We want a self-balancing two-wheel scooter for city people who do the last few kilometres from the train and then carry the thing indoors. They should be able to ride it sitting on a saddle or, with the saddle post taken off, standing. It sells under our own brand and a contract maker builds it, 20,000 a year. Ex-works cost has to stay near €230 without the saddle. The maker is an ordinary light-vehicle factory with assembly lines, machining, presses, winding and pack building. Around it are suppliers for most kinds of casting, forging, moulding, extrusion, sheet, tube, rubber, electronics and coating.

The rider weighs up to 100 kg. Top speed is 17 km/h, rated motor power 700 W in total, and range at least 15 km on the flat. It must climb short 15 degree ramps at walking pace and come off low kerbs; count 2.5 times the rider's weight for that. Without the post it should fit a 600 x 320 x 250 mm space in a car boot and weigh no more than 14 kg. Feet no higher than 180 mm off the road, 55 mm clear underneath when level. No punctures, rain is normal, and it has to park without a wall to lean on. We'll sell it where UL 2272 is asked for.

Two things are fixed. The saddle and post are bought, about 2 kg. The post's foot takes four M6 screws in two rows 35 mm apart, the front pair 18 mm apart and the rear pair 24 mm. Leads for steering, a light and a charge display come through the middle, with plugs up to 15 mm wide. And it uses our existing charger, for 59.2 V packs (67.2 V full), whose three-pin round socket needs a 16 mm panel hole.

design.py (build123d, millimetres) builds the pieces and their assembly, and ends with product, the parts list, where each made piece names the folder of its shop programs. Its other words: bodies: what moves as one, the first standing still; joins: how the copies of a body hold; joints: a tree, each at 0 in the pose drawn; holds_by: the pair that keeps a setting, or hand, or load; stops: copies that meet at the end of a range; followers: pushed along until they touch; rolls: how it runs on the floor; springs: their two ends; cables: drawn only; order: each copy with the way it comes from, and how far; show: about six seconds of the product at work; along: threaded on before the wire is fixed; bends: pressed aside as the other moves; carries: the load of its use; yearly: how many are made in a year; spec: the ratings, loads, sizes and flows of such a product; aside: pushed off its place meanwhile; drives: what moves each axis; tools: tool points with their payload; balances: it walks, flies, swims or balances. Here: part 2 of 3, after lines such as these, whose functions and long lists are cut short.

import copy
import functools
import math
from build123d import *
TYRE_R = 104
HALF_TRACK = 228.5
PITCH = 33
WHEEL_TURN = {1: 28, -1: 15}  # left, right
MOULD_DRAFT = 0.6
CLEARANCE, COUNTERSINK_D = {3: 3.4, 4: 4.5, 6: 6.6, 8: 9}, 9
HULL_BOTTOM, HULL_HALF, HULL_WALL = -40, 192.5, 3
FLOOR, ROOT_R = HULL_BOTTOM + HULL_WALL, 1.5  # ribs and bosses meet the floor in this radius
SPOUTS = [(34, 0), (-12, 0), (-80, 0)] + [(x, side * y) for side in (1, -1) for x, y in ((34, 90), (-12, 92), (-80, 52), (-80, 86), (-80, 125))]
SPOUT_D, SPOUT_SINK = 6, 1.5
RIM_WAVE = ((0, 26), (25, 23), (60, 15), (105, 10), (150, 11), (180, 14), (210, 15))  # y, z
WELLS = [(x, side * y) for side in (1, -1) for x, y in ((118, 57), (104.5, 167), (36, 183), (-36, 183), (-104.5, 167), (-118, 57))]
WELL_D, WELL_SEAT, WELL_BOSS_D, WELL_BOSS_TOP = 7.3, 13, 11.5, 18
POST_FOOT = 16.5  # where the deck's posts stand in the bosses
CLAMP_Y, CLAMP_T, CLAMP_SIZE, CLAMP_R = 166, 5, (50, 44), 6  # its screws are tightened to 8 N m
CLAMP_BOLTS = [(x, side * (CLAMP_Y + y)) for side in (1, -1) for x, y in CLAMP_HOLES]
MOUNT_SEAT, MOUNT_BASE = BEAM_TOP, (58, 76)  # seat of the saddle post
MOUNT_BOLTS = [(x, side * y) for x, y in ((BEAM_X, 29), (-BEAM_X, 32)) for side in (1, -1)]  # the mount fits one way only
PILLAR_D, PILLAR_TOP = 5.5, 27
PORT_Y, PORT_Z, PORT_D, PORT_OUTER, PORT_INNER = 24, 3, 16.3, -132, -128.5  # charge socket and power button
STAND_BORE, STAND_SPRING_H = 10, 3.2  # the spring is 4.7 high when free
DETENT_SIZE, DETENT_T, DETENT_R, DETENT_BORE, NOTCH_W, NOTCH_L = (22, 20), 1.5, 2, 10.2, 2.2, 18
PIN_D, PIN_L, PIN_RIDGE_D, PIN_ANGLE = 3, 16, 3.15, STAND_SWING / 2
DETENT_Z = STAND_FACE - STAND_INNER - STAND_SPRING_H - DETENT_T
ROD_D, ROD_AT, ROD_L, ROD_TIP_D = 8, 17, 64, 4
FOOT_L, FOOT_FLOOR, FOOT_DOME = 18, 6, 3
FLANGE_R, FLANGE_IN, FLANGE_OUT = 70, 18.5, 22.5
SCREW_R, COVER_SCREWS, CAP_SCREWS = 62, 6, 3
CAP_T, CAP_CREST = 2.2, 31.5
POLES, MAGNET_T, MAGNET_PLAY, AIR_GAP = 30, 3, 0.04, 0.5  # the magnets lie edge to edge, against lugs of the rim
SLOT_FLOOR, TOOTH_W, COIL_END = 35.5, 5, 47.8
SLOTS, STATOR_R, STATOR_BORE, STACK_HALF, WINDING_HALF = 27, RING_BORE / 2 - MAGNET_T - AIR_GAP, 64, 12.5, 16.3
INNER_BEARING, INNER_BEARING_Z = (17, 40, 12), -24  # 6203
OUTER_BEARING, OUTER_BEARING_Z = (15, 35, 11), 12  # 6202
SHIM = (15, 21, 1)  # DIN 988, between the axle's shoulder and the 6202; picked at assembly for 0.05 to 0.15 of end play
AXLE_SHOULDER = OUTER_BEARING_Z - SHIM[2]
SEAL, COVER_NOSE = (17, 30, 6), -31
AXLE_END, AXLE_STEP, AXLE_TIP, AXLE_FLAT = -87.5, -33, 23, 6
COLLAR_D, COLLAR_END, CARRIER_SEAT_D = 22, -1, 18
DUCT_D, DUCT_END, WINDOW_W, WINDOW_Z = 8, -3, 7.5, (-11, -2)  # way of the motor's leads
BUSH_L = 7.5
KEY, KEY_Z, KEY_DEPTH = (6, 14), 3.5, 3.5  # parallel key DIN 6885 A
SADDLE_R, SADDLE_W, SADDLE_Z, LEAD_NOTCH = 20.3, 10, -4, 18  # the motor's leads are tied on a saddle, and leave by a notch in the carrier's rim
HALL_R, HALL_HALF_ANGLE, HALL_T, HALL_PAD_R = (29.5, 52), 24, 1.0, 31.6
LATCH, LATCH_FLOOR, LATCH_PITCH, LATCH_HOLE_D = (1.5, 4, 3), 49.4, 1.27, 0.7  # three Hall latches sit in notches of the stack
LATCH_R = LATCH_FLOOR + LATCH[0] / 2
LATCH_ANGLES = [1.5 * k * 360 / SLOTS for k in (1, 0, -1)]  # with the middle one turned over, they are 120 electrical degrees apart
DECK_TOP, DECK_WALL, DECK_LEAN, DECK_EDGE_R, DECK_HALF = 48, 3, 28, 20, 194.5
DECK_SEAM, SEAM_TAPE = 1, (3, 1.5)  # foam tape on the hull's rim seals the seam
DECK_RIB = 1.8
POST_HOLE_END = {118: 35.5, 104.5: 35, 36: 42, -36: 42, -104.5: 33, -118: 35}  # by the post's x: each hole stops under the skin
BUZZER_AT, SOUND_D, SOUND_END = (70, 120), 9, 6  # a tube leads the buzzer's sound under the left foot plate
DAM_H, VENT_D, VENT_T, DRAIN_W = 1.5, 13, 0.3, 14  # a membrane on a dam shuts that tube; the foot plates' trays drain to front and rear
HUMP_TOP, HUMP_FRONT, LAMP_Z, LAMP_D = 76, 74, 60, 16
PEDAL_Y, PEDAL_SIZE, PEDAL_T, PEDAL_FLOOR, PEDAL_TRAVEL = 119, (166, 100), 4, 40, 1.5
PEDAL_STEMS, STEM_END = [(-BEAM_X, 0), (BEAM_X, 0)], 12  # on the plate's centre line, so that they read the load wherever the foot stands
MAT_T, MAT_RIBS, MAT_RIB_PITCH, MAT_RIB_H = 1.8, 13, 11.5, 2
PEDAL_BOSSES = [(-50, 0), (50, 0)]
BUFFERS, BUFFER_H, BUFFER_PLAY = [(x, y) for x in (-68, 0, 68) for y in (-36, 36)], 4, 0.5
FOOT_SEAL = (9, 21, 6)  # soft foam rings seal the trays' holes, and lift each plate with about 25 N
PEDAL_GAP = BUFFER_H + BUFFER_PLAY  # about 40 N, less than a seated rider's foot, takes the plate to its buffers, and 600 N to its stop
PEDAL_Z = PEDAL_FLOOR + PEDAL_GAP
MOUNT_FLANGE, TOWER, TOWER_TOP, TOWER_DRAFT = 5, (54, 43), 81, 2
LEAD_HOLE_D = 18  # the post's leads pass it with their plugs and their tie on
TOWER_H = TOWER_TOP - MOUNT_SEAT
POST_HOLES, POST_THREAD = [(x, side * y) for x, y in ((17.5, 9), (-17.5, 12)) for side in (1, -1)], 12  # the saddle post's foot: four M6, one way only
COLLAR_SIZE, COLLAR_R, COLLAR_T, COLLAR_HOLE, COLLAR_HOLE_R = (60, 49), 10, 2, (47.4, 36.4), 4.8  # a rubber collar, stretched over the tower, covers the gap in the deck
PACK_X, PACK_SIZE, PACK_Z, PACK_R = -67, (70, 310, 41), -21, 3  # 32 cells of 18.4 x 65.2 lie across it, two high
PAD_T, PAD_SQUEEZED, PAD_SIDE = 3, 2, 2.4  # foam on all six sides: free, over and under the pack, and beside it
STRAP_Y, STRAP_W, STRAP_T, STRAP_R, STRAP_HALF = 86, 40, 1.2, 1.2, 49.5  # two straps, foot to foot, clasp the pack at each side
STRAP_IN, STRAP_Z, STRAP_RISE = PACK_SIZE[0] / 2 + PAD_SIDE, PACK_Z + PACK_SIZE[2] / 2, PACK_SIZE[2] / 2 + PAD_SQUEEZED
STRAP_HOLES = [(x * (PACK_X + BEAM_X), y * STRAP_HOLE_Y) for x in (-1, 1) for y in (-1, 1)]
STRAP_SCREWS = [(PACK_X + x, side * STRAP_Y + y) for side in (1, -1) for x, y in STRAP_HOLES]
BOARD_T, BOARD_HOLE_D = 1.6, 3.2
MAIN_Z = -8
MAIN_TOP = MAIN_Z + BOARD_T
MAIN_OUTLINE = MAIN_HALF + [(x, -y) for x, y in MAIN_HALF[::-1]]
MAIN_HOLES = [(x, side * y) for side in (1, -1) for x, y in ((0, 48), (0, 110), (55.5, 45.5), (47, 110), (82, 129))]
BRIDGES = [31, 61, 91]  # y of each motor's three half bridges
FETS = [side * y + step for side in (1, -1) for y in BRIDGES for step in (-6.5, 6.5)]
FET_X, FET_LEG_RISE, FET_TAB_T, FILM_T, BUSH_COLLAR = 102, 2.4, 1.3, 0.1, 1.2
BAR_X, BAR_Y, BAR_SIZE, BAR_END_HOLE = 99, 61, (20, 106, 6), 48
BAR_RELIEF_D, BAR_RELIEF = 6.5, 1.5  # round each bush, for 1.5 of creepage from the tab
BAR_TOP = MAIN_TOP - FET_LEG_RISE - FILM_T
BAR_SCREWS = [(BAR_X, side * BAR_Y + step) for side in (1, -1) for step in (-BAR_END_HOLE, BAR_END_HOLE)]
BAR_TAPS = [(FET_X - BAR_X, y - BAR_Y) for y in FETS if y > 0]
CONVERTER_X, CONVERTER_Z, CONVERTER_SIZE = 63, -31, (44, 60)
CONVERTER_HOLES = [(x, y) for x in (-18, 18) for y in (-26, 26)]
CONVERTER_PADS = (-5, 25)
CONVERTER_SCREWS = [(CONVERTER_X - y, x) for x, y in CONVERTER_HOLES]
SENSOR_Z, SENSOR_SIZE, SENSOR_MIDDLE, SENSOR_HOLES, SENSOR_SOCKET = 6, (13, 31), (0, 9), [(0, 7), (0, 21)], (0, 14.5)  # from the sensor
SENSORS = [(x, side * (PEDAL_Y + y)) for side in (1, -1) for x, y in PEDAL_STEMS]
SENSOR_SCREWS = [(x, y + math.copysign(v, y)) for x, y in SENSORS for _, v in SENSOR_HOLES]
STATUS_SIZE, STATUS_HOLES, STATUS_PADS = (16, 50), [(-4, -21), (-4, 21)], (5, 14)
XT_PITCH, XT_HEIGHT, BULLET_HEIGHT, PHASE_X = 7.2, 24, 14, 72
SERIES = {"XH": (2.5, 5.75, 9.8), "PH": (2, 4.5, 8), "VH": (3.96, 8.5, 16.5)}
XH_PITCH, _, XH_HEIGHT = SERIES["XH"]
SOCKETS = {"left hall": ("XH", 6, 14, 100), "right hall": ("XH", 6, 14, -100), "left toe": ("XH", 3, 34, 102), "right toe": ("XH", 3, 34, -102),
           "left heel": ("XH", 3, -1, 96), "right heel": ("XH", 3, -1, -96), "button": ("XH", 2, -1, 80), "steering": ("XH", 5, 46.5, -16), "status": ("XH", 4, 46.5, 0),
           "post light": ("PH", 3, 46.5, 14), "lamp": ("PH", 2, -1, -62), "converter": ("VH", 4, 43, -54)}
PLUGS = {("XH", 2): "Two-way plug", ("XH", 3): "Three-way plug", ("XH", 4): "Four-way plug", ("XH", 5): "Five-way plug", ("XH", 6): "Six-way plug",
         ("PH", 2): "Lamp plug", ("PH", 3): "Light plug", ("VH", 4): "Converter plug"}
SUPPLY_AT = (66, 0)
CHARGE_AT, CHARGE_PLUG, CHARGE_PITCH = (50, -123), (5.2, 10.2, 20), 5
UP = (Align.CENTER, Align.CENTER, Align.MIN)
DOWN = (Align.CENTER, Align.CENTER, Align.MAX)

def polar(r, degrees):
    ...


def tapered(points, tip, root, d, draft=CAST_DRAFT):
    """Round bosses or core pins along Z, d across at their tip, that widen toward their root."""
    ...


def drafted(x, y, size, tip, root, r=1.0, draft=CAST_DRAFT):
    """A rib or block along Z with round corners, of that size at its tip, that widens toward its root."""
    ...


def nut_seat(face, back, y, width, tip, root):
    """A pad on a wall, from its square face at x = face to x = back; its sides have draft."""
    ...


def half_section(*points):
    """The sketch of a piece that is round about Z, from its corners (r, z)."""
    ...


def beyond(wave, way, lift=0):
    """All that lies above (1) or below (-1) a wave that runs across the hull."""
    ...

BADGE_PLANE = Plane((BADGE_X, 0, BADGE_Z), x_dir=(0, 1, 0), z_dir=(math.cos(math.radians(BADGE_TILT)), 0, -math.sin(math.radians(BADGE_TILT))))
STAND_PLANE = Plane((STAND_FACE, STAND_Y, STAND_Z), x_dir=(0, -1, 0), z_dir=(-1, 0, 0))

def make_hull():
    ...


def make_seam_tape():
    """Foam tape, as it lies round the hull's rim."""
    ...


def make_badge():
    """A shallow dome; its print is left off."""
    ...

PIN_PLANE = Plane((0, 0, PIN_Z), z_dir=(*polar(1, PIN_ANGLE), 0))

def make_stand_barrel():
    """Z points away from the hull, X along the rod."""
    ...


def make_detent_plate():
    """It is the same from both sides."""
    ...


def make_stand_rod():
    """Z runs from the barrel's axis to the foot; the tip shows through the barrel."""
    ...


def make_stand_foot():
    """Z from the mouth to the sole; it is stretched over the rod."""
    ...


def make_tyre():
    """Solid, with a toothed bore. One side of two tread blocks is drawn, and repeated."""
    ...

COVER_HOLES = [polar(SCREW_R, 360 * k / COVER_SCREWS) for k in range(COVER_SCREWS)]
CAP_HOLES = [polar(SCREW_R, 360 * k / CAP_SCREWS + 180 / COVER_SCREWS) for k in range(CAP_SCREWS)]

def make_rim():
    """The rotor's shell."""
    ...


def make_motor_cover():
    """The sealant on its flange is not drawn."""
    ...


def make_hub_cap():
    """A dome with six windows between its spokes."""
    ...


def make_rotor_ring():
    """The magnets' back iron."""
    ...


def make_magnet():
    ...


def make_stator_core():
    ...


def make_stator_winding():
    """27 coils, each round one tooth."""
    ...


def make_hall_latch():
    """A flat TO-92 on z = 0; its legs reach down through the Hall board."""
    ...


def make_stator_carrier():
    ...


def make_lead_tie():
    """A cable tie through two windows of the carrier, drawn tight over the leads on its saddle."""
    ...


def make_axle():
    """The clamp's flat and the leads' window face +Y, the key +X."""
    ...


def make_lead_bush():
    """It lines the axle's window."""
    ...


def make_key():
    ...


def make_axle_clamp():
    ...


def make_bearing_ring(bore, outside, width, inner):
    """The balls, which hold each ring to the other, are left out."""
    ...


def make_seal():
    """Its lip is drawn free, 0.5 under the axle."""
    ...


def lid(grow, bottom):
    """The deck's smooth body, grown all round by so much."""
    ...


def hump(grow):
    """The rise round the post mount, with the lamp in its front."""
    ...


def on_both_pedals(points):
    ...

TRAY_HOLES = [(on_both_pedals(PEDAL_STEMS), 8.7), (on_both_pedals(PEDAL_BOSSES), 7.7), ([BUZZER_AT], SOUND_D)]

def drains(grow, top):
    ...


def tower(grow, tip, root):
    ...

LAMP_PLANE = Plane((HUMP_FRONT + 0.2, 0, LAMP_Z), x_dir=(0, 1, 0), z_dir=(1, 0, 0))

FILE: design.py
LAMP_WALL = 3


@functools.cache
def deck_outside():
    with BuildPart(mode=Mode.PRIVATE) as outside:
        add(lid(0, 0))
        add(hump(0))
        for side in (1, -1):
            add(drafted(0, side * PEDAL_Y, (PEDAL_SIZE[0] + 1.5, PEDAL_SIZE[1] + 1.5), PEDAL_FLOOR, DECK_TOP + 1, 14.75, 3), mode=Mode.SUBTRACT)
        add(drains(0, DECK_TOP + 1), mode=Mode.SUBTRACT)
        add(tapered([BUZZER_AT], PEDAL_FLOOR + DAM_H, PEDAL_FLOOR - 1, VENT_D, 2))
        with Locations(LAMP_PLANE):
            Cone(10.4, 11, 4, align=UP, mode=Mode.SUBTRACT)
            Cone(LAMP_D / 2 + 0.1, LAMP_D / 2 + 0.2, LAMP_WALL, align=DOWN, mode=Mode.SUBTRACT)
    return outside.part


@functools.cache
def deck_inside():
    """The room under the deck, less its posts, ribs and collars, with the holes that lead out of it."""
    roof, under = DECK_TOP - 1, PEDAL_FLOOR - DECK_WALL
    ribs = [drafted(x, 0, (DECK_RIB, 400), PILLAR_TOP + 6, roof, 0.6, MOULD_DRAFT) for x in (-94, 94)]
    for side in (1, -1):
        ribs += [drafted(0, side * PEDAL_Y, (PEDAL_SIZE[0] + 7.2, PEDAL_SIZE[1] + 7.2), under, roof, 17.6, 3)]
        ribs += [drafted(0, side * y, (280, DECK_RIB), PILLAR_TOP, roof, 0.6, MOULD_DRAFT) for y in (57, 80, 105, 134, 153, 167)]
        ribs += [drafted(x, side * 129, (DECK_RIB, 144), PILLAR_TOP, roof, 0.6, MOULD_DRAFT) for x in (-68, -36, -11, 11, 36, 68)]
    ribs += tapered(on_both_pedals(PEDAL_STEMS), under - 5, under + 1, 12, 1) + tapered([BUZZER_AT], SOUND_END, under + 1, SOUND_D + 4, MOULD_DRAFT) + drains(DECK_WALL, roof)
    ribs += [nut_seat(LAMP_PLANE.origin.X - LAMP_WALL, LAMP_PLANE.origin.X + 1, 0, 22, LAMP_Z - 12, LAMP_Z + 14)]
    holes = [hole for x, y in WELLS for hole in tapered([(x, y)], POST_HOLE_END[x], POST_FOOT, 2.6, 0.5)]
    holes += [hole for (points, d), end in zip(TRAY_HOLES, (under - 5, under, SOUND_END)) for hole in tapered(points, PEDAL_FLOOR + DAM_H, end, d, MOULD_DRAFT)]
    holes += [tower(0.7, HUMP_TOP - MOUNT_SEAT, HUMP_TOP - MOUNT_SEAT - 4).moved(Location((0, 0, MOUNT_SEAT)))]
    with BuildPart(mode=Mode.PRIVATE) as inside:
        add([lid(-DECK_WALL, -5), hump(-DECK_WALL)])
        add(ribs, mode=Mode.SUBTRACT)
        add(beyond(RIM_WAVE, -1, DECK_SEAM))
        add(tapered(WELLS, POST_FOOT, roof, 7.6, MOULD_DRAFT), mode=Mode.SUBTRACT)
        add(holes)
    return inside.part


def make_deck():
    with BuildPart() as deck:
        add(deck_outside())
        add(deck_inside(), mode=Mode.SUBTRACT)
    return deck.part


def make_foot_plate():
    """Z = 0 is its underside, which lies on the foam rings; its skirt and ribs meet the deck at the end of the travel."""
    stop = PEDAL_TRAVEL - PEDAL_GAP
    with BuildPart() as plate:
        add(drafted(0, 0, (PEDAL_SIZE[0] - 0.3, PEDAL_SIZE[1] - 0.3), stop, PEDAL_T, 13.85, 1.3))
        add(drafted(0, 0, (PEDAL_SIZE[0] - 5, PEDAL_SIZE[1] - 5), 0, stop - 1, 11.5, 2), mode=Mode.SUBTRACT)
        # the skirt is open at the drains, for water and the buzzer's sound
        add(drafted(0, 0, (PEDAL_SIZE[0] + 6, DRAIN_W), 0, stop - 1, 1, 2), mode=Mode.SUBTRACT)
        for y in (-20, 20):
            add(drafted(0, y, (PEDAL_SIZE[0] - 3, 2.4), stop, 0.5, 0.6, 1))
        for x in (-36.2, -9, 9, 36.2):
            add(drafted(x, 0, (2.4, PEDAL_SIZE[1] - 3), stop, 0.5, 0.6, 1))
        add(tapered(PEDAL_STEMS, STEM_END - PEDAL_Z, 0.5, 7.7, 0.5))
        add(tapered(PEDAL_STEMS, 0, STEM_END - PEDAL_Z, 4, 0.5), mode=Mode.SUBTRACT)
        with Locations([(x, y, STEM_END - PEDAL_Z) for x, y in PEDAL_STEMS]):
            Cylinder(5.05 / 2, 2, align=UP, mode=Mode.SUBTRACT)
        add(tapered(PEDAL_BOSSES, -PEDAL_GAP - DECK_WALL, 0.5, 7, 0.5))
        add(tapered(PEDAL_BOSSES, 1, -PEDAL_GAP - DECK_WALL, 2.9, 0.5), mode=Mode.SUBTRACT)
    return plate.part


def make_foot_seal():
    return make_washer(*FOOT_SEAL)


def make_post_collar():
    with BuildPart() as collar:
        with BuildSketch():
            RectangleRounded(*COLLAR_SIZE, COLLAR_R)
            RectangleRounded(*COLLAR_HOLE, COLLAR_HOLE_R, mode=Mode.SUBTRACT)
        extrude(amount=COLLAR_T)
    return collar.part


def make_foot_mat():
    with BuildPart() as mat:
        add(drafted(0, 0, (PEDAL_SIZE[0] - 3, PEDAL_SIZE[1] - 3), MAT_T, 0, 12.5, 15))
        with GridLocations(MAT_RIB_PITCH, 0, MAT_RIBS, 1):
            add(drafted(0, 0, (5, PEDAL_SIZE[1] - 18), MAT_T + MAT_RIB_H, MAT_T - 0.5, 2, 20))
    return mat.part


@functools.cache
def post_mount_outside():
    with BuildPart(mode=Mode.PRIVATE) as outside:
        add(drafted(0, 0, MOUNT_BASE, MOUNT_FLANGE, 0, 7, 2))
        add(tower(0, TOWER_H, MOUNT_FLANGE - 1))
        fillet(edges().group_by(Axis.Z)[-1], 1.5)
    return outside.part


@functools.cache
def post_mount_inside():
    """The tower's room, its arch for the post's leads, and the holes."""
    with BuildPart(mode=Mode.PRIVATE) as inside:
        add(tower(-3, TOWER_H - 4, -1))
        add([drafted(x + math.copysign(3, x), y + math.copysign(3, y), (16, 16), TOWER_H - POST_THREAD, TOWER_H - 3, 5, 3) for x, y in POST_HOLES], mode=Mode.SUBTRACT)
        add(drafted(TOWER[0] / 2, 0, (16, 26), 30 - MOUNT_SEAT, -1, 2, TOWER_DRAFT))
        add(tapered([(0, 0)], TOWER_H, TOWER_H - 4, LEAD_HOLE_D, 3))
        add(tapered(MOUNT_BOLTS, MOUNT_FLANGE, 0, CLEARANCE[6], 4))
    return inside.part


def make_post_mount():
    with BuildPart() as mount:
        add(post_mount_outside())
        add(post_mount_inside(), mode=Mode.SUBTRACT)
        with Locations([(x, y, TOWER_H) for x, y in POST_HOLES]):
            Cylinder(3, POST_THREAD, align=DOWN, mode=Mode.SUBTRACT)
    return mount.part


# ---------------------------------------------------------------- battery, boards and their fittings
def make_battery():
    with BuildPart() as pack:
        Box(*PACK_SIZE, align=UP)
        fillet(edges(), PACK_R)
    return pack.part


def make_battery_strap():
    t, r, top = STRAP_T, STRAP_R, STRAP_RISE
    with BuildPart() as strap:
        with BuildSketch(Plane.XZ):
            half = [(STRAP_IN, top), (STRAP_IN, 0), (STRAP_HALF, 0), (STRAP_HALF, t), (STRAP_IN + t, t), (STRAP_IN + t, top + t)]
            Polygon(*half, *[(-x, z) for x, z in half[::-1]], align=None)
            bends = vertices().filter_by(lambda v: abs(v.X) < STRAP_HALF - 1)
            inner = [v for v in bends if abs(v.Y - top) < 0.01 or abs(v.Y - t) < 0.01]
            fillet([v for v in bends if v not in inner], r + t)
            fillet([v for v in vertices() if any((v.center() - w.center()).length < 0.01 for w in inner)], r)
        extrude(amount=STRAP_W / 2, both=True)
        with Locations(STRAP_HOLES):
            Hole(CLEARANCE[4] / 2, 5)
    return strap.part


PAD_SIZE, SIDE_PAD_SIZE, PAD_R = (62, 50), (STRAP_W, 34), 3


def pad(size):
    with BuildPart() as foam:
        with BuildSketch():
            RectangleRounded(*size, PAD_R)
        extrude(amount=PAD_T)
    return foam.part


def make_battery_pad():
    return pad(PAD_SIZE)


def make_side_pad():
    return pad(SIDE_PAD_SIZE)


def plain_board(size, holes, middle=(0, 0)):
    with BuildPart() as board:
        with BuildSketch():
            with Locations(middle):
                RectangleRounded(*size, 1.5)
            with Locations(holes):
                Circle(BOARD_HOLE_D / 2, mode=Mode.SUBTRACT)
        extrude(amount=BOARD_T)
    return board.part


def make_main_board():
    with BuildPart() as board:
        with BuildSketch():
            Polygon(*MAIN_OUTLINE[::-1], align=None)
            fillet(vertices(), 1.5)
            with Locations(MAIN_HOLES):
                Circle(BOARD_HOLE_D / 2, mode=Mode.SUBTRACT)
            with Locations([(PHASE_X, side * y) for side in (1, -1) for y in BRIDGES]):
                Circle(4.4 / 2, mode=Mode.SUBTRACT)
            with Locations(SUPPLY_AT), GridLocations(0, XT_PITCH, 1, 2):
                Circle(4.5 / 2, mode=Mode.SUBTRACT)
            with Locations(CHARGE_AT), GridLocations(0, CHARGE_PITCH, 1, 2):
                Circle(1.8 / 2, mode=Mode.SUBTRACT)
            with Locations(SOCKETS["converter"][2:]), GridLocations(0, SERIES["VH"][0], 1, SOCKETS["converter"][1]):
                Circle(1.7 / 2, mode=Mode.SUBTRACT)
        extrude(amount=BOARD_T)
    return board.part


def make_converter_board():
    return plain_board(CONVERTER_SIZE, CONVERTER_HOLES)


def make_foot_sensor_board():
    return plain_board(SENSOR_SIZE, SENSOR_HOLES, SENSOR_MIDDLE)


def make_status_board():
    return plain_board(STATUS_SIZE, STATUS_HOLES)


def make_hall_board():
    with BuildPart() as board:
        with BuildSketch():
            with BuildLine():
                inner, outer = (CenterArc((0, 0), r, -HALL_HALF_ANGLE, 2 * HALL_HALF_ANGLE) for r in HALL_R)
                Line(inner @ 0, outer @ 0)
                Line(inner @ 1, outer @ 1)
            make_face()
            with Locations([Rot(0, 0, angle) * Pos(LATCH_R, 0) for angle in LATCH_ANGLES]), GridLocations(0, LATCH_PITCH, 1, 3):
                Circle(LATCH_HOLE_D / 2, mode=Mode.SUBTRACT)
        extrude(amount=HALL_T)
    return board.part


def make_heat_bar():
    with BuildPart() as bar:
        Box(*BAR_SIZE, align=DOWN)
        with Locations(BAR_TAPS):
            CounterBoreHole(1.5, BAR_RELIEF_D / 2, BAR_RELIEF)
        with Locations((0, -BAR_END_HOLE), (0, BAR_END_HOLE)):
            Hole(CLEARANCE[3] / 2)
    return bar.part


FILM_SIZE, FILM_R, FILM_HOLE_D = (24, 88), 1, 3.7
FILM_X = BAR_X - 1  # it stands 3 past the bar's edge under the transistors' legs
FILM_HOLES = [(FET_X - FILM_X, y) for _, y in BAR_TAPS]


def make_insulating_film():
    with BuildPart() as film:
        with BuildSketch():
            RectangleRounded(*FILM_SIZE, FILM_R)
            with Locations(FILM_HOLES):
                Circle(FILM_HOLE_D / 2, mode=Mode.SUBTRACT)
        extrude(amount=FILM_T)
    return film.part


# ---------------------------------------------------------------- bought parts
def make_transistor():
    """TO-220, lying on its back with the tab's hole at the origin; its legs reach the board along -X."""
    with BuildPart() as fet:
        with Locations((-5, 0, 0)):
            Box(15.6, 10, FET_TAB_T, align=UP)
        with Locations((-8.2, 0, 0)):
            Box(9.2, 10, 4.5, align=UP)
        with Locations([(-16.6, y, FET_LEG_RISE) for y in (-2.54, 0, 2.54)]):
            Box(8, 0.8, 0.5, align=UP)
        Hole(3.7 / 2, 5)
    return fet.part


def make_insulating_bush():
    with BuildPart() as bush:
        Cylinder(3, BUSH_COLLAR, align=UP)
        Cylinder(3.6 / 2, FET_TAB_T + BAR_RELIEF - 0.2, align=DOWN)
        Hole(3.1 / 2)
    return bush.part


def make_xh_housing(ways):
    """A JST XH plug; its row runs along Y and its wires leave along +Z."""
    with BuildPart() as plug:
        Box(4.1, XH_PITCH * ways + 0.8, 7.5, align=UP)
        with Locations((0, 0, 6.5)):
            Box(4.5, XH_PITCH * ways + 2.3, 1, align=UP)
        with GridLocations(0, XH_PITCH * (ways - 1), 1, 2), Locations((2.3, 0, 1)):
            Box(0.8, 0.7, 6, align=UP)
        with GridLocations(0, XH_PITCH, 1, ways):
            Box(1.6, 1.6, 4, align=UP, mode=Mode.SUBTRACT)
    return plug.part


def make_jst_pair(series, ways):
    """A JST header with its keyed plug in it."""
    pitch, depth, height = SERIES[series]
    row = pitch * (ways - 1)
    with BuildPart() as pair:
        Box(depth, row + (4.9 if series == "XH" else 3.9), 0.7 * height, align=UP)
        with GridLocations(0, row, 1, 2), Locations((depth / 2, 0, 3)):
            Box(1.2, 1, height, align=UP, mode=Mode.SUBTRACT)
        Box(depth - 1.6, row + 3.2, height, align=UP)
        with Locations((0, 0, height)):
            Box(depth - 1.2, row + 3.8, 1, align=DOWN)
    return pair.part


def make_xt_pair(thickness, width, height):
    """An XT socket with its keyed plug in it."""
    with BuildPart() as pair:
        with BuildSketch():
            Rectangle(thickness, width)
            chamfer(vertices().group_by(Axis.Y)[0], 0.3 * thickness)
        extrude(amount=height)
    return pair.part


def make_bullet():
    """A 4 mm bullet connector in its sleeve."""
    with BuildPart() as bullet:
        revolve(half_section((0, 0), (3.4, 0), (3.4, BULLET_HEIGHT - 4), (2, BULLET_HEIGHT), (0, BULLET_HEIGHT)), Axis.Z)
    return bullet.part


def make_lead_plug():
    with BuildPart() as plug:
        revolve(half_section((0, 0), (1.2, 0), (1.2, 1.5), (3.4, 2.5), (4.5, 8), (3.6, 12), (3.2, 18), (0, 18)), Axis.Z)
    return plug.part


def panel_part(flange_d, flange_t, length):
    """A round part for a 16 mm panel hole; the panel's face is at z = 0."""
    Cylinder(flange_d / 2, flange_t, align=UP)
    chamfer(edges().sort_by(Axis.Z)[-1], 0.6)
    Cylinder(8, length, align=DOWN)


def make_charge_socket():
    with BuildPart() as socket:
        panel_part(19, 2, 11)
        Cylinder(8, 5, align=UP)
        with Locations((0, 0, 5)):
            Hole(6.5, 9)
        with Locations((0, 0, -4)), PolarLocations(3.3, 3):
            Cylinder(0.9, 7, align=UP)
    return socket.part


def make_charge_cap():
    """It is stretched over the socket's nose; its tether is left off."""
    with BuildPart() as cap:
        revolve(half_section((8.2, 0), (9.5, 0), (9.5, 3.9), (8.9, 4.5), (0, 4.5), (0, 3), (7.8, 3), (7.8, 0.4)), Axis.Z)
    return cap.part


def make_power_button():
    with BuildPart() as button:
        panel_part(18, 2, 13)
        Cylinder(6, 3.2, align=UP)
    return button.part


def make_lamp():
    with BuildPart() as lamp:
        panel_part(20, 2, 16)
        with Locations((0, 0, 2)):
            Cone(7.5, 4, 2, align=UP)
    return lamp.part


def make_panel_nut():
    with BuildPart() as nut:
        with BuildSketch():
            RegularPolygon(9.5, 6, major_radius=False)
            Circle(8, mode=Mode.SUBTRACT)
        extrude(amount=3)
    return nut.part


def make_grommet():
    """It is slit on one side, and goes round the leads after their plugs have passed."""
    r = LEAD_HOLE_D / 2
    with BuildPart() as grommet:
        revolve(half_section((4.5, 1.5), (r + 2, 1.5), (r + 2, 0), (r + 0.2, 0), (r + 0.4, -4), (r + 0.9, -4), (r, -5.5), (4.5, -5.5)), Axis.Z, 359)
    return grommet.part


def make_cable_tie():
    """Drawn tight round the post's leads under the grommet, it takes a pull off their plugs."""
    with BuildPart() as tie:
        Cylinder(5, 2.5, align=DOWN)
        with Locations((0, 5.8, 0)):
            Box(4.5, 3.6, 4, align=DOWN)
        Hole(3.9)
    return tie.part


def make_drain_spout():
    """It is pushed in from above until it is flush with the hull's floor, at z = 0; its flat lips are drawn round."""
    r = SPOUT_D / 2 + 0.2
    with BuildPart() as spout:
        revolve(half_section((0.4, -6.5), (1.1, -6.5), (r, -HULL_WALL), (r, -1.2), (r + 1.2, 0), (r - 0.9, 0), (r - 0.9, -HULL_WALL)), Axis.Z)
    return spout.part


def make_disc(d, height, tip_d=None):
    with BuildPart() as disc:
        Cone(tip_d / 2, d / 2, height, align=DOWN) if tip_d else Cylinder(d / 2, height, align=UP)
    return disc.part


def make_washer(bore, outside, t):
    with BuildPart() as washer:
        Cylinder(outside / 2, t, align=UP)
        Hole(bore / 2)
    return washer.part


def make_stand_pin():
    """The three ridges along its middle half are drawn as a collar."""
    with BuildPart() as pin:
        Cylinder(PIN_D / 2, PIN_L)
        chamfer(edges().filter_by(GeomType.CIRCLE), 0.3)
        Cylinder(PIN_RIDGE_D / 2, PIN_L / 2)
    return pin.part


def make_screw(d, length, head_d, head_h, head="pan", point=False):
    """The origin lies under the head; for a countersunk screw, on top of it."""
    r, top = d / 2, 0 if head == "countersunk" else head_h
    tip = [(0, -length), (0.35, -length), (r, 0.8 * d - length)] if point else [(0, -length), (r - 0.12 * d, -length), (r, 0.12 * d - length)]
    heads = {"pan": [(r, 0), (head_d / 2, 0), (head_d / 2, 0.45 * head_h), (0.42 * head_d, 0.8 * head_h), (0.29 * head_d, head_h)],
             "button": [(r, 0), (head_d / 2, 0), (head_d / 2, 0.15 * head_h), (0.38 * head_d, 0.7 * head_h), (0.22 * head_d, head_h)],
             "flange": [(r, 0), (head_d / 2, 0), (head_d / 2, 0.8), (0.3 * head_d, 0.8), (0.22 * head_d, head_h)],
             "socket": [(r, 0), (head_d / 2, 0), (head_d / 2, 0.9 * head_h), (0.45 * head_d, head_h)],
             "countersunk": [(r, -head_h), (head_d / 2, 0)]}
    with BuildPart() as screw:
        revolve(half_section(*tip, *heads[head], (0, top)), Axis.Z)
        with BuildSketch(Plane.XY.offset(top)):
            if head in ("pan", "flange"):
                Rectangle(0.9 * d, 0.22 * d)
                Rectangle(0.22 * d, 0.9 * d)
            else:
                RegularPolygon((0.38 if head == "socket" else 0.31) * d, 6, major_radius=False)
        extrude(amount=-0.55 * head_h, mode=Mode.SUBTRACT)
    return screw.part


# ---------------------------------------------------------------- places
SIDES = (1, -1)  # left, right
POSE = Location((0, 0, TYRE_R), (0, PITCH - 180, 0))
HALF = {1: POSE, -1: POSE * Rot(0, 0, 180)}
AXLE = {s: HALF[s] * Pos(0, HALF_TRACK, 0) * Rot(0, 0, 180) * Rot(90, 0, 0) for s in SIDES}
WHEEL = {s: AXLE[s] * Rot(0, 0, WHEEL_TURN[s]) for s in SIDES}
PEDAL = {s: HALF[s] * Pos(0, PEDAL_Y, 0) for s in SIDES}
SENSOR = [PEDAL[s] * Pos(x, y, SENSOR_Z) for s in SIDES for x, y in PEDAL_STEMS]
CONVERTER = POSE * Pos(CONVERTER_X, 0, CONVERTER_Z) * Rot(0, 0, 90)
STAND = POSE * STAND_PLANE.location
STATOR = {s: AXLE[s] * Rot(0, 0, 90) for s in SIDES}
PORT = {s: POSE * Plane((PORT_OUTER, s * PORT_Y, PORT_Z), x_dir=(0, 1, 0), z_dir=(-1, 0, 0)).location for s in SIDES}
LAMP = POSE * LAMP_PLANE.location
FLIP = Rot(180, 0, 0)
CLAMP_TOP = AXLE_FLAT + CLAMP_T
FET_Z = BAR_TOP + FILM_T
PACK_TOP = PACK_Z + PACK_SIZE[2]
PACK = POSE * Pos(PACK_X, 0, STRAP_Z)
# each pad is drawn free, midway in its gap
SIDE_PADS = [PACK * Pos(side * (PACK_SIZE[0] + PAD_SIDE - PAD_T) / 2, s * STRAP_Y, 0) * Rot(0, 0, side * 90) * Rot(90, 0, 0) for s in SIDES for side in (1, -1)] + \
    [PACK * Rot(0, 0, 90 + s * 90) * Pos(0, -(PACK_SIZE[1] + PAD_SIDE - PAD_T) / 2, 0) * Rot(90, 0, 0) for s in SIDES]
STEERING_PLUG = Plane((-191, -110, 2.25), x_dir=(0, 0, 1), z_dir=(*polar(1, 30), 0)).location
LIGHT_PLUG = Plane((-158, 79, 4.5), x_dir=(0, 0, 1), z_dir=(*polar(1, 30), 0)).location
STATUS = Location((-136.5, -119, 0), (0, 0, -6))


def at(x, y, z):
    return POSE * Pos(x, y, z)


def spot(x, y, z, frame=POSE):
    return [round(v, 3) for v in (frame * Pos(x, y, z)).position]


def way(x, y, z, frame=POSE):
    return [round(v, 5) for v in ((frame * Pos(x, y, z)).position - frame.position).normalized()]


def sockets(*kind):
    return [at(x, y, MAIN_TOP) for series, ways, x, y in SOCKETS.values() if (series, ways) == kind]


if __name__ == "__main__":
    hull, deck, tyre, rim, cover, cap = make_hull(), make_deck(), make_tyre(), make_rim(), make_motor_cover(), make_hub_cap()
    ring, magnet, core, winding, carrier = make_rotor_ring(), make_magnet(), make_stator_core(), make_stator_winding(), make_stator_carrier()
    axle, key, lead_bush, seal, clamp, hall = make_axle(), make_key(), make_lead_bush(), make_seal(), make_axle_clamp(), make_hall_board()
    big_inner, big_outer = (make_bearing_ring(*INNER_BEARING, inner) for inner in (True, False))
    small_inner, small_outer = (make_bearing_ring(*OUTER_BEARING, inner) for inner in (True, False))
    plate, mat, buffer, pedal_magnet = make_foot_plate(), make_foot_mat(), make_disc(12, BUFFER_H, 10.5), make_disc(5, 2)
    latch, lead_tie, shim, foot_seal, spout = make_hall_latch(), make_lead_tie(), make_washer(*SHIM), make_foot_seal(), make_drain_spout()
    strap, top_pad, side_pad, sensor, bar, film = make_battery_strap(), make_battery_pad(), make_side_pad(), make_foot_sensor_board(), make_heat_bar(), make_insulating_film()
    fet, bush, bullet, nut = make_transistor(), make_insulating_bush(), make_bullet(), make_panel_nut()
    jst = {kind: make_jst_pair(*kind) for kind in PLUGS}
    m8, m6, washer = make_screw(8, 20, 13, 8, "socket"), make_screw(6, 16, 10, 6, "socket"), make_washer(8.4, 16, 1.6)
    cover_screw, cap_screw, strap_screw = make_screw(4, 12, 8.96, 2.48, "countersunk"), make_screw(4, 10, 7.6, 2.2, "button"), make_screw(4, 10, 8, 3.1)
    m3x6, m3x8, m3x12 = (make_screw(3, length, 5.6, 2.4) for length in (6, 8, 12))
    deck_screw, pedal_screw = make_screw(3.5, 16, 6.6, 2.9, point=True), make_screw(3.5, 8, 11, 2.8, "flange", point=True)
    assembly = Compound(children=[
        POSE * hull,  # Hull-1
        POSE * BADGE_PLANE.location * make_badge(),  # Badge-1
        *[at(x, y, FLOOR) * spout for x, y in SPOUTS],  # Drain spout
        STAND * make_stand_barrel(),  # Stand barrel-1
        STAND * Pos(0, 0, ROD_AT) * Rot(0, 90, 0) * make_stand_rod(),  # Stand rod-1
        STAND * Pos(ROD_L - FOOT_L + FOOT_FLOOR, 0, ROD_AT) * Rot(0, 90, 0) * make_stand_foot(),  # Stand foot-1
        STAND * Pos(0, 0, DETENT_Z + DETENT_T) * make_washer(11, 15, STAND_SPRING_H),  # Stand spring-1
        STAND * Pos(0, 0, DETENT_Z) * make_detent_plate(),  # Detent plate-1

        STAND * PIN_PLANE.location * make_stand_pin(),  # Stand pin-1
        PORT[-1] * make_charge_socket(),  # Charge socket-1
        PORT[-1] * Pos(0, 0, 2) * make_charge_cap(),  # Charge cap-1
        PORT[1] * make_power_button(),  # Power button-1
        LAMP * make_lamp(),  # Lamp-1
        *[place * nut for place in (*(PORT[s] * Pos(0, 0, PORT_OUTER - PORT_INNER - 3) for s in SIDES), LAMP * Pos(0, 0, -LAMP_WALL - 3))],  # Panel nut
        *[place * tyre for place in (WHEEL[1] * FLIP, WHEEL[-1])],  # Tyre
        *[WHEEL[s] * rim for s in SIDES],  # Rim
        *[WHEEL[s] * cover for s in SIDES],  # Motor cover
        *[WHEEL[s] * Pos(x, y, -FLANGE_OUT) * FLIP * cover_screw for s in SIDES for x, y in COVER_HOLES],  # Cover screw
        *[WHEEL[s] * cap for s in SIDES],  # Hub cap
        *[WHEEL[s] * Pos(x, y, FLANGE_OUT + CAP_T) * cap_screw for s in SIDES for x, y in CAP_HOLES],  # Cap screw
        *[WHEEL[s] * ring for s in SIDES],  # Rotor ring
        *[WHEEL[s] * Rot(0, 0, 360 * k / POLES) * magnet for s in SIDES for k in range(POLES)],  # Magnet
        *[WHEEL[s] * Pos(0, 0, COVER_NOSE) * seal for s in SIDES],  # Shaft seal
        *[WHEEL[s] * Pos(0, 0, INNER_BEARING_Z) * big_outer for s in SIDES],  # Cover bearing outer ring
        *[AXLE[s] * Pos(0, 0, INNER_BEARING_Z) * big_inner for s in SIDES],  # Cover bearing inner ring
        *[WHEEL[s] * Pos(0, 0, OUTER_BEARING_Z) * small_outer for s in SIDES],  # Rim bearing outer ring
        *[AXLE[s] * Pos(0, 0, OUTER_BEARING_Z) * small_inner for s in SIDES],  # Rim bearing inner ring
        *[AXLE[s] * Pos(0, 0, AXLE_SHOULDER) * shim for s in SIDES],  # Bearing washer
        *[AXLE[s] * axle for s in SIDES],  # Axle
        *[AXLE[s] * Pos(CARRIER_SEAT_D / 2 - KEY_DEPTH, 0, KEY_Z) * key for s in SIDES],  # Key
        *[AXLE[s] * Pos(0, COLLAR_D / 2 + 0.7 - BUSH_L, sum(WINDOW_Z) / 2) * lead_bush for s in SIDES],  # Lead bush
        *[AXLE[s] * carrier for s in SIDES],  # Stator carrier
        *[STATOR[s] * core for s in SIDES],  # Stator core
        *[STATOR[s] * winding for s in SIDES],  # Stator winding
        *[STATOR[s] * Rot(0, 0, angle) * Pos(LATCH_R, 0, -STACK_HALF) * Rot(0, 0, 0 if angle else 180) * latch for s in SIDES for angle in LATCH_ANGLES],  # Hall latch
        *[STATOR[s] * Pos(0, 0, -WINDING_HALF - HALL_T) * hall for s in SIDES],  # Hall board
        *[AXLE[s] * Pos(0, SADDLE_R, 0) * lead_tie for s in SIDES],  # Lead tie
        *[HALF[s] * Pos(0, CLAMP_Y, AXLE_FLAT) * clamp for s in SIDES],  # Axle clamp
        *[at(x, y, CLAMP_TOP) * washer for x, y in CLAMP_BOLTS],  # Clamp washer
        *[at(x, y, CLAMP_TOP + 1.6) * m8 for x, y in CLAMP_BOLTS],  # Clamp screw
        CONVERTER * make_converter_board(),  # Converter board-1
        at(0, 0, MAIN_Z) * make_main_board(),  # Main board-1
        *[place * sensor for place in SENSOR],  # Foot sensor board
        *[at(x, y, z + BOARD_T) * m3x6 for holes, z in ((CONVERTER_SCREWS, CONVERTER_Z), (MAIN_HOLES, MAIN_Z), (SENSOR_SCREWS, SENSOR_Z)) for x, y in holes],  # Board screw
        *[at(BAR_X, s * BAR_Y, BAR_TOP) * bar for s in SIDES],  # Heat bar
        *[at(FILM_X, s * BAR_Y, BAR_TOP) * film for s in SIDES],  # Insulating film
        *[at(FET_X, y, FET_Z) * fet for y in FETS],  # Transistor
        *[at(FET_X, y, FET_Z + FET_TAB_T) * bush for y in FETS],  # Insulating bush
        *[at(FET_X, y, FET_Z + FET_TAB_T + BUSH_COLLAR) * m3x8 for y in FETS],  # Transistor screw
        *[at(x, y, BAR_TOP) * m3x12 for x, y in BAR_SCREWS],  # Heat bar screw
        at(*SUPPLY_AT, MAIN_TOP) * make_xt_pair(8, 15.5, XT_HEIGHT),  # Battery plug-1
        *[at(PHASE_X, s * y, MAIN_TOP) * bullet for s in SIDES for y in BRIDGES],  # Phase plug
        at(*CHARGE_AT, MAIN_TOP) * make_xt_pair(*CHARGE_PLUG),  # Charge plug-1
        *[place * jst["XH", 2] for place in sockets("XH", 2)],  # Two-way plug
        *[place * jst["XH", 3] for place in sockets("XH", 3) + [p * Pos(*SENSOR_SOCKET, BOARD_T) * Rot(0, 0, 90) for p in SENSOR]],  # Three-way plug
        *[place * jst["XH", 4] for place in sockets("XH", 4)],  # Four-way plug
        *[place * jst["XH", 5] for place in sockets("XH", 5)],  # Five-way plug
        *[place * jst["XH", 6] for place in sockets("XH", 6)],  # Six-way plug
        *[place * jst["PH", 2] for place in sockets("PH", 2)],  # Lamp plug
        *[place * jst["PH", 3] for place in sockets("PH", 3)],  # Light plug
        *[place * jst["VH", 4] for place in sockets("VH", 4)],  # Converter plug
        at(PACK_X, 0, PACK_Z) * make_battery(),  # Battery-1
        *[at(PACK_X, s * STRAP_Y, z - PAD_T / 2) * top_pad for z in (PACK_Z - PAD_SQUEEZED / 2, PACK_TOP + PAD_SQUEEZED / 2) for s in SIDES],  # Battery pad
        *[place * side_pad for place in SIDE_PADS],  # Side pad
        *[PACK * Pos(0, s * STRAP_Y, 0) * turn * strap for turn in (FLIP, Location()) for s in SIDES],  # Battery strap
        *[at(x, y, STRAP_Z + STRAP_T) * strap_screw for x, y in STRAP_SCREWS],  # Strap screw
        at(0, 0, MOUNT_SEAT) * make_post_mount(),  # Post mount-1
        *[at(x, y, MOUNT_SEAT + MOUNT_FLANGE) * m6 for x, y in MOUNT_BOLTS],  # Mount screw
        at(0, 0, TOWER_TOP) * make_grommet(),  # Grommet-1
        at(0, 0, TOWER_TOP - 5.5) * make_cable_tie(),  # Cable tie-1
        POSE * make_seam_tape(),  # Seam tape-1
        POSE * deck,  # Deck-1
        at(0, 0, HUMP_TOP) * make_post_collar(),  # Post collar-1
        at(*BUZZER_AT, PEDAL_FLOOR + DAM_H) * make_disc(VENT_D, VENT_T),  # Vent membrane-1
        *[PEDAL[s] * Pos(x, y, PEDAL_FLOOR) * foot_seal for s in SIDES for x, y in PEDAL_STEMS + PEDAL_BOSSES],  # Foot seal
        *[at(x, y, WELL_SEAT) * FLIP * deck_screw for x, y in WELLS],  # Deck screw
        *[PEDAL[s] * Pos(x, y, PEDAL_FLOOR) * FLIP * buffer for s in SIDES for x, y in BUFFERS],  # Buffer
        *[PEDAL[s] * Pos(0, 0, PEDAL_Z) * plate for s in SIDES],  # Foot plate
        *[PEDAL[s] * Pos(0, 0, PEDAL_Z + PEDAL_T) * mat for s in SIDES],  # Foot mat
        *[PEDAL[s] * Pos(x, y, STEM_END) * pedal_magnet for s in SIDES for x, y in PEDAL_STEMS],  # Sensor magnet
        *[PEDAL[s] * Pos(x, y, PEDAL_FLOOR - DECK_WALL) * FLIP * pedal_screw for s in SIDES for x, y in PEDAL_BOSSES],  # Foot plate screw
        STATUS * make_status_board(),  # Status board-1
        STEERING_PLUG * make_xh_housing(5),  # Steering plug-1
        LIGHT_PLUG * make_lead_plug(),  # Post light plug-1
    ])


# ---------------------------------------------------------------- cables
def cable(d, colour, *points):
    return {"d": d, "finish": f"{colour} plastic", "through": [["hull", *point] for point in points]}


def via(x, y, z, dx, dy, dz, frame=POSE):
    return spot(x, y, z, frame), way(dx, dy, dz, frame)


def plugged(name, pin=0.0, direction=-1):
    """The end of a lead in the plug of that socket of the main board."""
    series, _, x, y = SOCKETS[name]
    pitch, _, height = SERIES[series]
    return via(x, y + pin * pitch, MAIN_TOP + height, 0, 0, direction)


def lead(d, colours, start_row, end_row, *points, pitch=XH_PITCH):
    """Wires that run in a round bundle, and fan out to a row at each end, which runs from pin 1 to the last pin."""
    count, side, wires = len(colours), Vector(start_row), [[] for _ in colours]
    for n, (place, heading) in enumerate(points):
        side = (side - Vector(heading) * side.dot(Vector(heading))).normalized()
        for k, wire in enumerate(wires):
            if 0 < n < len(points) - 1:
                shift = side.rotate(Axis((0, 0, 0), heading), 360 * k / count) * (d / 2 / math.sin(math.pi / count))
            else:
                shift = Vector(end_row if n else start_row) * pitch * (k - (count - 1) / 2)
            wire.append(([round(v, 3) for v in Vector(place) + shift], heading))
    return [cable(d, colour, *wire) for colour, wire in zip(colours, wires)]


ACROSS = way(0, 1, 0)


def in_motor(s, x, r, z, dx, dr, dz):
    """A place over the axle in the motor's own frame, by its radius and the wheel's z: both motors are wired alike."""
    return via(x, r, z, dx, dr, dz, AXLE[s])


def through_axle(s, notch_x, saddle_x, x, r):
    """From the carrier's notch over its saddle, and through the axle's window and duct into the hull; x, r is the lead's place in the duct."""
    window = sum(WINDOW_Z) / 2 - r
    return [in_motor(s, notch_x, 27.5, -9, 0.2 * (saddle_x - notch_x), -1, 1.2), in_motor(s, saddle_x, SADDLE_R, SADDLE_Z - 1.25, 0, -1, 0), in_motor(s, x, 12.5, window, 0, -1, 0),
            in_motor(s, x, 8, window, 0, -1, 0), in_motor(s, x, r, -14.4, 0, 0, -1), in_motor(s, x, r, AXLE_END, 0, 0, -1)]


def motor_leads(s, hall_socket):
    leads = []
    # colour, the coil that it starts at (three coils in a row share a phase), and its place in notch, saddle and duct
    for k, (colour, coil, *places) in enumerate((("yellow", -2, -6.5, -3.5, -1.3, 1.3), ("green", 1, 4.5, 1.2, 1.3, -1.3), ("blue", 2, 7, 3.5, 1.3, 1.3))):
        r, x = polar(SLOT_FLOOR + 0.2, coil * 360 / SLOTS)
        leads.append(cable(2.2, colour, in_motor(s, x, r, -14.2, -x, -r, 0), in_motor(s, 1.2 * places[0], 30.2, -13.6, 0.05 * (places[0] - x), -1, 0.6), *through_axle(s, *places),
                           via(3 + 2.6 * k, s * 120, 11, 0.4, -s, 0.7), via(22, s * (102 + 2.6 * k), 19, 1, -0.4 * s, 0.1),
                           via(52 + 3 * k, s * (BRIDGES[k] + 22 - 5 * k), 22 - k, 0.5 + 0.5 * k, -s, 0), via(PHASE_X, s * BRIDGES[k], MAIN_TOP + BULLET_HEIGHT, 0, 0, -1)))
    return leads + lead(0.8, ("red", "yellow", "green", "blue", "white", "black"), way(0, -1, 0, STATOR[s]), ACROSS, in_motor(s, 0, HALL_PAD_R, -WINDING_HALF, 0, -0.4, 1),
                        *through_axle(s, -0.6, -1.15, -1.3, -1.3), via(-2, s * 120, 6, 0.1, -s, 0.7), via(6, s * 106, 12, 0.8, -s, 0), plugged(hall_socket))


def sensor_lead(x, s, socket):
    """From a foot sensor, past the plate's stem, to the main board."""
    top = SENSOR_Z + BOARD_T + XH_HEIGHT
    _, _, u, v = SOCKETS[socket]
    return lead(1, ("red", "white", "black"), way(1, 0, 0, PEDAL[s]), ACROSS, via(x, s * (PEDAL_Y + SENSOR_SOCKET[1]), top, 0, 0, 1), via(x + 8.5, s * (PEDAL_Y + 5), top + 6, 0.6, -s, 0),
                via(u, v + s * 7, 14, 0, -s, -1.2), plugged(socket))


def over_battery(s):
    """From the back of the charge socket or the button over the pack."""
    return [via(PORT_OUTER + 12 + s, s * PORT_Y, PORT_Z, 1, 0, 0), via(-111, s * (PORT_Y + 1), 14, 0, 0, 1), via(-101, s * 28, PACK_TOP + 3, 1, s * 0.3, 0), via(-22, s * 47, PACK_TOP + 3.5, 1, s * 0.5, 0)]


def out_of_mount(socket, pin, x, y):
    """From the main board through the mount's arch and grommet; x, y is the lead's place in the grommet."""
    series, _, _, middle = SOCKETS[socket]
    row = middle + pin * SERIES[series][0]
    return [plugged(socket, pin, 1), via(33, row * 0.48, 20, -1, -row * 0.02, 0.3), via(x, y, 58, 0, 0, 1), via(x, y, TOWER_TOP + 2, 0, 0, 1)]


def on_floor(x, y, z, heading):
    return [x, y, z], [*polar(1, heading), 0]


def post_leads():
    leads = []
    for k, colour in enumerate(("blue", "yellow", "green", "red", "black")):
        leads.append(cable(1.1, colour, *out_of_mount("steering", k - 2, *polar(3.2, 222 + 24 * k)), on_floor(-84 - k, -40 + k, 7, -115), on_floor(-142, -120 + 2 * k, 6, 170 + 2 * k),
                           via(0, (2 - k) * XH_PITCH, 7.5, 0, 0, -1, STEERING_PLUG)))
    for k, colour in enumerate(("green", "blue", "yellow")):
        leads.append(cable(1.8, colour, *out_of_mount("post light", k - 1, *polar(3, 50 + 40 * k)), on_floor(-84 + 2 * k, 40 + k, 3, 110), on_floor(-108 + 2 * k, 128 + k, 2, 115),
                           on_floor(-127, 143 + 2 * k, 2, 180), on_floor(-140.5 - 2 * k, 128, 2, -85), on_floor(-136 - 2 * k, 101, 3, -85), via(0, (1 - k) * 1.9, 18, 0, 0, -1, LIGHT_PLUG)))
    return leads + lead(1, ("red", "white", "yellow", "black"), ACROSS, way(0, 1, 0, STATUS), *out_of_mount("status", 0, 0, -0.3), on_floor(-88, -30, 3, -125),
                        via(STATUS_PADS[0] + 14, STATUS_PADS[1] + 3, 5, -1, -0.3, 0, STATUS), via(*STATUS_PADS, BOARD_T + 0.5, -1, 0, -0.1, STATUS))


# Supply rails
#   59.2 V (48 to 67.2): pack with its protection board -> XT60 -> 30 A fuse -> six half bridges. The controller draws 30 A at most, gives a motor 40 A for seconds, and trips at 53 A
#   12 V, 0.5 A: step-down converter on the main board -> gate drivers, over-current trips, buzzer
#   5 V, 0.1 A: regulator on the main board -> Hall latches; 3.3 V, 0.1 A: regulator -> processor, inertial, foot and steering sensors, status lights, radio
#   12 V, 1 A: converter board, on four wires with a VH plug -> lamp and post light, on PH plugs
# Each motor: three half bridges <- three 1.5 mm2 phase wires with bullet plugs; three Hall latches and a thermistor <- six wires; all through the axle
# The processor turns the current down, and leans the rider back, when the thermistor of a motor or of its bridges gets hot
# Each foot sensor: analogue input <- three wires. Steering, post light and status board: five, three and four wires out of the post mount
# Charge socket -> two wires -> XT30 -> 3 A fuse -> blocking diode -> pack; the charger's voltage tells the processor to keep the drives off
# The power button is the stop: the processor, which holds the supply on, brings the scooter to a stand and takes the 12 V off the gate drivers. There is no brake but the motors.
CABLES = [
    *motor_leads(1, "left hall"), *motor_leads(-1, "right hall"),
    *[cable(3.2, colour, via(PACK_X + PACK_SIZE[0] / 2, 40 + k, 10, 1, 0, 0), via(5, 40 + k, 18, 1, 0, 0.3), via(52 + k, 28 + k, 30, 0.6, -1, 0),
            via(SUPPLY_AT[0], SUPPLY_AT[1] + y, MAIN_TOP + XT_HEIGHT, 0, 0, -1)) for colour, k, y in (("red", 0, XT_PITCH / 2), ("black", 4, -XT_PITCH / 2))],
    *lead(1.6, ("black", "red"), ACROSS, ACROSS, *over_battery(-1), via(30, -84, 24.5, 1, -1, 0), via(47, -111, 24, 0.4, -1, 0), via(*CHARGE_AT, MAIN_TOP + CHARGE_PLUG[2], 0, 0, -1), pitch=CHARGE_PITCH),
    *lead(1.1, ("white", "grey"), ACROSS, ACROSS, *over_battery(1), via(-4, 68, 16, 0.4, 1, -0.6), plugged("button")),
    *[wire for s, side in zip(SIDES, ("left", "right")) for (x, _), end in zip(PEDAL_STEMS, ("heel", "toe")) for wire in sensor_lead(x, s, f"{side} {end}")],
    *lead(1.4, ("red", "black", "white", "yellow"), ACROSS, ACROSS, via(*CONVERTER_PADS, BOARD_T, 0, 0, 1, CONVERTER), via(36, -10, -13, 0, -0.5, 1), via(35.5, -28, 5, 0, -1, 1),
          via(39, -45, 19, 0.4, -1, 0), plugged("converter"), pitch=SERIES["VH"][0]),
    # the lamp's lead has a loop, so that the deck can be lifted before it is unplugged
    *lead(1.1, ("red", "black"), ACROSS, ACROSS, via(0, 0, -16, 0, 0, -1, LAMP), via(46, -12, 56, -0.3, -1, -0.7), via(30, -32, 38, -1, -0.4, -0.5), via(-16, -33, 32, -1, 0, 0),
          via(-25, -35, 23, 0, 0, -1), via(-16, -39, 14, 1, -0.5, 0), via(-4, -53, 11, 0.5, -1, -0.2), plugged("lamp"), pitch=SERIES["PH"][0]),
    *post_leads(),
]


# ---------------------------------------------------------------- product
def copies(name, first, last=None):
    return [f"{name}-{k}" for k in range(first, (last or first) + 1)]


def share(name, count, n):
    """The copies of the left (n = 1) or right (n = 2) side, of which each has so many."""
    return copies(name, count * (n - 1) + 1, count * n)


def put(names, direction=None, travel=0):
    return {"put": names, "from": direction, "travel": travel} if direction else {"put": names}


def wheel_body(n):
    return [f"{name}-{n}" for name in ("Rim", "Tyre", "Motor cover", "Hub cap", "Rotor ring", "Shaft seal", "Cover bearing outer ring", "Rim bearing outer ring")] + \
        share("Magnet", POLES, n) + share("Cover screw", COVER_SCREWS, n) + share("Cap screw", CAP_SCREWS, n)


def pedal_body(n):
    return [f"Foot plate-{n}", f"Foot mat-{n}", *share("Sensor magnet", 2, n), *share("Foot plate screw", 2, n)]


def side_joins(n):
    # rubber parts are stretched on or pushed in, and the winding is wound on the core and varnished
    pairs = [("Tyre", "Rim", "press"), ("Rotor ring", "Rim", "press"), ("Rim bearing outer ring", "Rim", "press"), ("Cover bearing outer ring", "Motor cover", "press"),
             ("Shaft seal", "Motor cover", "press"), ("Stator carrier", "Axle", "press"), ("Lead bush", "Axle", "press"), ("Stator core", "Stator carrier", "press"),
             ("Stator winding", "Stator core", "tie"), ("Lead tie", "Stator carrier", "tie"), ("Hall board", "Stator winding", "glue"), ("Foot mat", "Foot plate", "glue")]
    return [[f"{a}-{n}", f"{b}-{n}", how] for a, b, how in pairs] + [[m, f"Rotor ring-{n}", "glue"] for m in share("Magnet", POLES, n)] + \
        [[latch_, f"{part}-{n}", how] for latch_ in share("Hall latch", 3, n) for part, how in (("Stator core", "glue"), ("Hall board", "solder"))] + \
        [[m, f"Foot plate-{n}", "glue"] for m in share("Sensor magnet", 2, n)]


def wheel_order(n, s):
    out, back = way(0, s, 0), way(0, -s, 0)
    magnets = share("Magnet", POLES, n)
    return [
        {"group": f"wound stator {n}", "steps": [put([f"Stator carrier-{n}"]), put([f"Stator core-{n}"], back, 35), {"put": [f"Stator winding-{n}"], "in_place": "wound"},
                                                 put(share("Hall latch", 3, n), back, 10), put([f"Hall board-{n}"], back, 10)]},
        {"group": f"stator {n}", "steps": [put([f"Axle-{n}"]), put([f"Key-{n}"], way(1, 0, 0, AXLE[s]), 10), put([f"Lead bush-{n}"], ABOVE, 10), put([f"@wound stator {n}"], out, 45),
                                           {"put": [f"Lead tie-{n}"], "in_place": "tied"}, put([f"Bearing washer-{n}"], out, 15)]},
        {"group": f"cover {n}", "steps": [put([f"Motor cover-{n}"]), put([f"Cover bearing outer ring-{n}", f"Cover bearing inner ring-{n}"], out, 15), put([f"Shaft seal-{n}"], back, 8)]},
        {"group": f"wheel {n}", "steps": [
            put([f"Rim-{n}"]), put([f"Rotor ring-{n}"], back, 36), put(magnets[::2], back, 36), put(magnets[1::2], back, 36),
            put([f"Rim bearing outer ring-{n}", f"Rim bearing inner ring-{n}"], back, 45),
            put([f"Tyre-{n}"], back, 50), put([f"@stator {n}"], back, 55), put([f"@cover {n}"], back, 80), put(share("Cover screw", COVER_SCREWS, n), back, 16),
            put([f"Hub cap-{n}"], out, 10), put(share("Cap screw", CAP_SCREWS, n), out, 14)]},
        put([f"@wheel {n}"], out, 60)]


ABOVE, BELOW, AHEAD, BEHIND = way(0, 0, 1), way(0, 0, -1), way(1, 0, 0), way(-1, 0, 0)
MAIN_PLUGS = ["Battery plug-1", "Charge plug-1", *copies("Phase plug", 1, 6), *[plug for kind, name in PLUGS.items() for plug in copies(name, 1, len(sockets(*kind)))]]
SENSOR_PLUGS = copies("Three-way plug", len(sockets("XH", 3)) + 1, len(sockets("XH", 3)) + len(SENSORS))
SEALS = len(PEDAL_STEMS + PEDAL_BOSSES)
WHITE = "#f1f2f0"


def made(folder, material, finish):
    return {"folder": folder, "material": material, "finish": finish}


def bought(name, material, finish, grams, **more):
    return {"bought": name, "material": material, "finish": finish, "grams": grams, **more}


def thread(male, d, pitch, start, end):
    return [{"male": male, "d": d, "pitch": pitch, "from": [0, 0, start], "to": [0, 0, end]}]


product = {
    "name": "Two-wheel self-balancing scooter",
    "yearly": 20000,
    "pieces": {
        "Hull": made("hull", "aluminium A380", f"{WHITE} paint"),
        "Badge": made("badge", "ASA", "#1772b8 plastic"),
        "Stand barrel": made("stand_barrel", "free-cutting steel 11SMnPb30", "black paint"),
        "Stand rod": made("stand_rod", "alloy steel 42CrMo4", "chrome"),
        "Stand foot": made("stand_foot", "rubber EPDM", "black rubber"),
        "Detent plate": made("detent_plate", "steel C45", "blackened steel"),
        "Rim": made("rim", "aluminium A380", "aluminium"),
        "Motor cover": made("motor_cover", "aluminium A380", "aluminium"),
        "Hub cap": made("hub_cap", "ASA", f"{WHITE} plastic"),
        "Rotor ring": made("rotor_ring", "mild steel S235", "zinc steel"),
        "Axle": made("axle", "alloy steel 42CrMo4", "blackened steel"),
        "Stator carrier": made("stator_carrier", "aluminium A380", "aluminium"),
        "Axle clamp": made("axle_clamp", "alloy steel 42CrMo4", "zinc steel"),
        "Hall board": made("hall_board", "FR4", "green"),
        "Main board": made("main_board", "FR4", "green"),
        "Converter board": made("converter_board", "FR4", "green"),
        "Foot sensor board": made("foot_sensor_board", "FR4", "green"),
        "Status board": made("status_board", "FR4", "green"),
        "Heat bar": made("heat_bar", "aluminium 6063-T6", "aluminium"),
        "Insulating film": made("insulating_film", "PET", "#c9741c plastic"),  # laid in heat-conducting paste
        "Battery pad": made("battery_pad", "foam", "white foam"),
        "Side pad": made("side_pad", "foam", "white foam"),
        "Battery strap": made("battery_strap", "steel DC01", "black paint"),
        "Post mount": made("post_mount", "aluminium A380", "aluminium"),
        "Deck": made("deck", "PC-ABS V0", f"{WHITE} plastic"),
        "Foot plate": made("foot_plate", "PA6-GF30", "black plastic"),
        "Foot mat": made("foot_mat", "rubber EPDM", "grey rubber"),
        "Foot seal": made("foot_seal", "foam", "black foam"),
        "Post collar": made("post_collar", "rubber EPDM", "black rubber"),
        "Tyre": bought("solid tyre 200 x 50, toothed bore 124", "rubber NR", "black rubber", 950),
        "Stator core": bought("insulated lamination stack 102 x 64 x 25, 27 slots", "electrical steel M400-50A", "steel", 590),
        "Stator winding": bought("stator winding of enamelled copper wire 4 x 0.51, class H, 27 coils of 18 turns in star, 60 V 350 W", "copper", "copper", 249),
        "Magnet": bought("neodymium arc magnet N38H 27 x 11 x 3", "neodymium", "nickel", 6.7),
        "Hall latch": bought("Hall latch DRV5013, TO-92", "epoxy", "black plastic", 0.1),
        "Lead tie": bought("heat-resistant cable tie 100 x 2.5, cut short", "PA6", "white plastic", 0.2),
        "Shaft seal": bought("lip seal 17 x 30 x 6", "rubber NBR", "black rubber", 4),
        "Lead bush": bought("silicone cable bush 7 x 0.5, 7.5 long", "silicone", "black rubber", 0.1),
        "Key": bought("parallel key DIN 6885 A 6 x 6 x 14", "steel C45", "steel", 3.6),
        "Cover bearing outer ring": {"bought": "BEARING 6203"},
        "Cover bearing inner ring": {"bought": "BEARING 6203"},
        "Rim bearing outer ring": {"bought": "BEARING 6202"},
        "Rim bearing inner ring": {"bought": "BEARING 6202"},
        "Bearing washer": bought("shim ring DIN 988 15 x 21 x 1, thickness picked in steps of 0.1", "steel DC01", "steel", 1.3),
        # power cells of 20 mohm: at the controller's 30 A each gives 15 A, and the pack sags 5 V
        "Battery": bought("lithium-ion battery pack 16S2P of 20 A 18650 cells, 59.2 V 4.4 Ah, 40 A, with thermistor and common-port protection board that trips at 60 A", "PVC", "#1f66c9 plastic", 1700),
        "Transistor": bought("MOSFET CSD19531KCS 100 V 100 A 7.7 mohm, TO-220", "epoxy", "black plastic", 2),
        "Insulating bush": bought("insulating bush for TO-220", "PPS-GF40", "white plastic", 0.1),
        "Battery plug": bought("XT60 connector 60 A, socket with plug", "PA6", "#e9a820 plastic", 7),
        "Charge plug": bought("XT30 connector 15 A, socket with plug", "PA6", "#e9a820 plastic", 2),
        "Phase plug": bought("bullet connector 4 mm 50 A, socket with sleeved plug", "brass C260", "#7fd08a plastic", 2),
        **{name: bought(f"JST {series} connector {ways}-way, header with plug", "PA6", "white plastic", round(0.04 * ways * SERIES[series][0] ** 2, 1)) for (series, ways), name in PLUGS.items()},
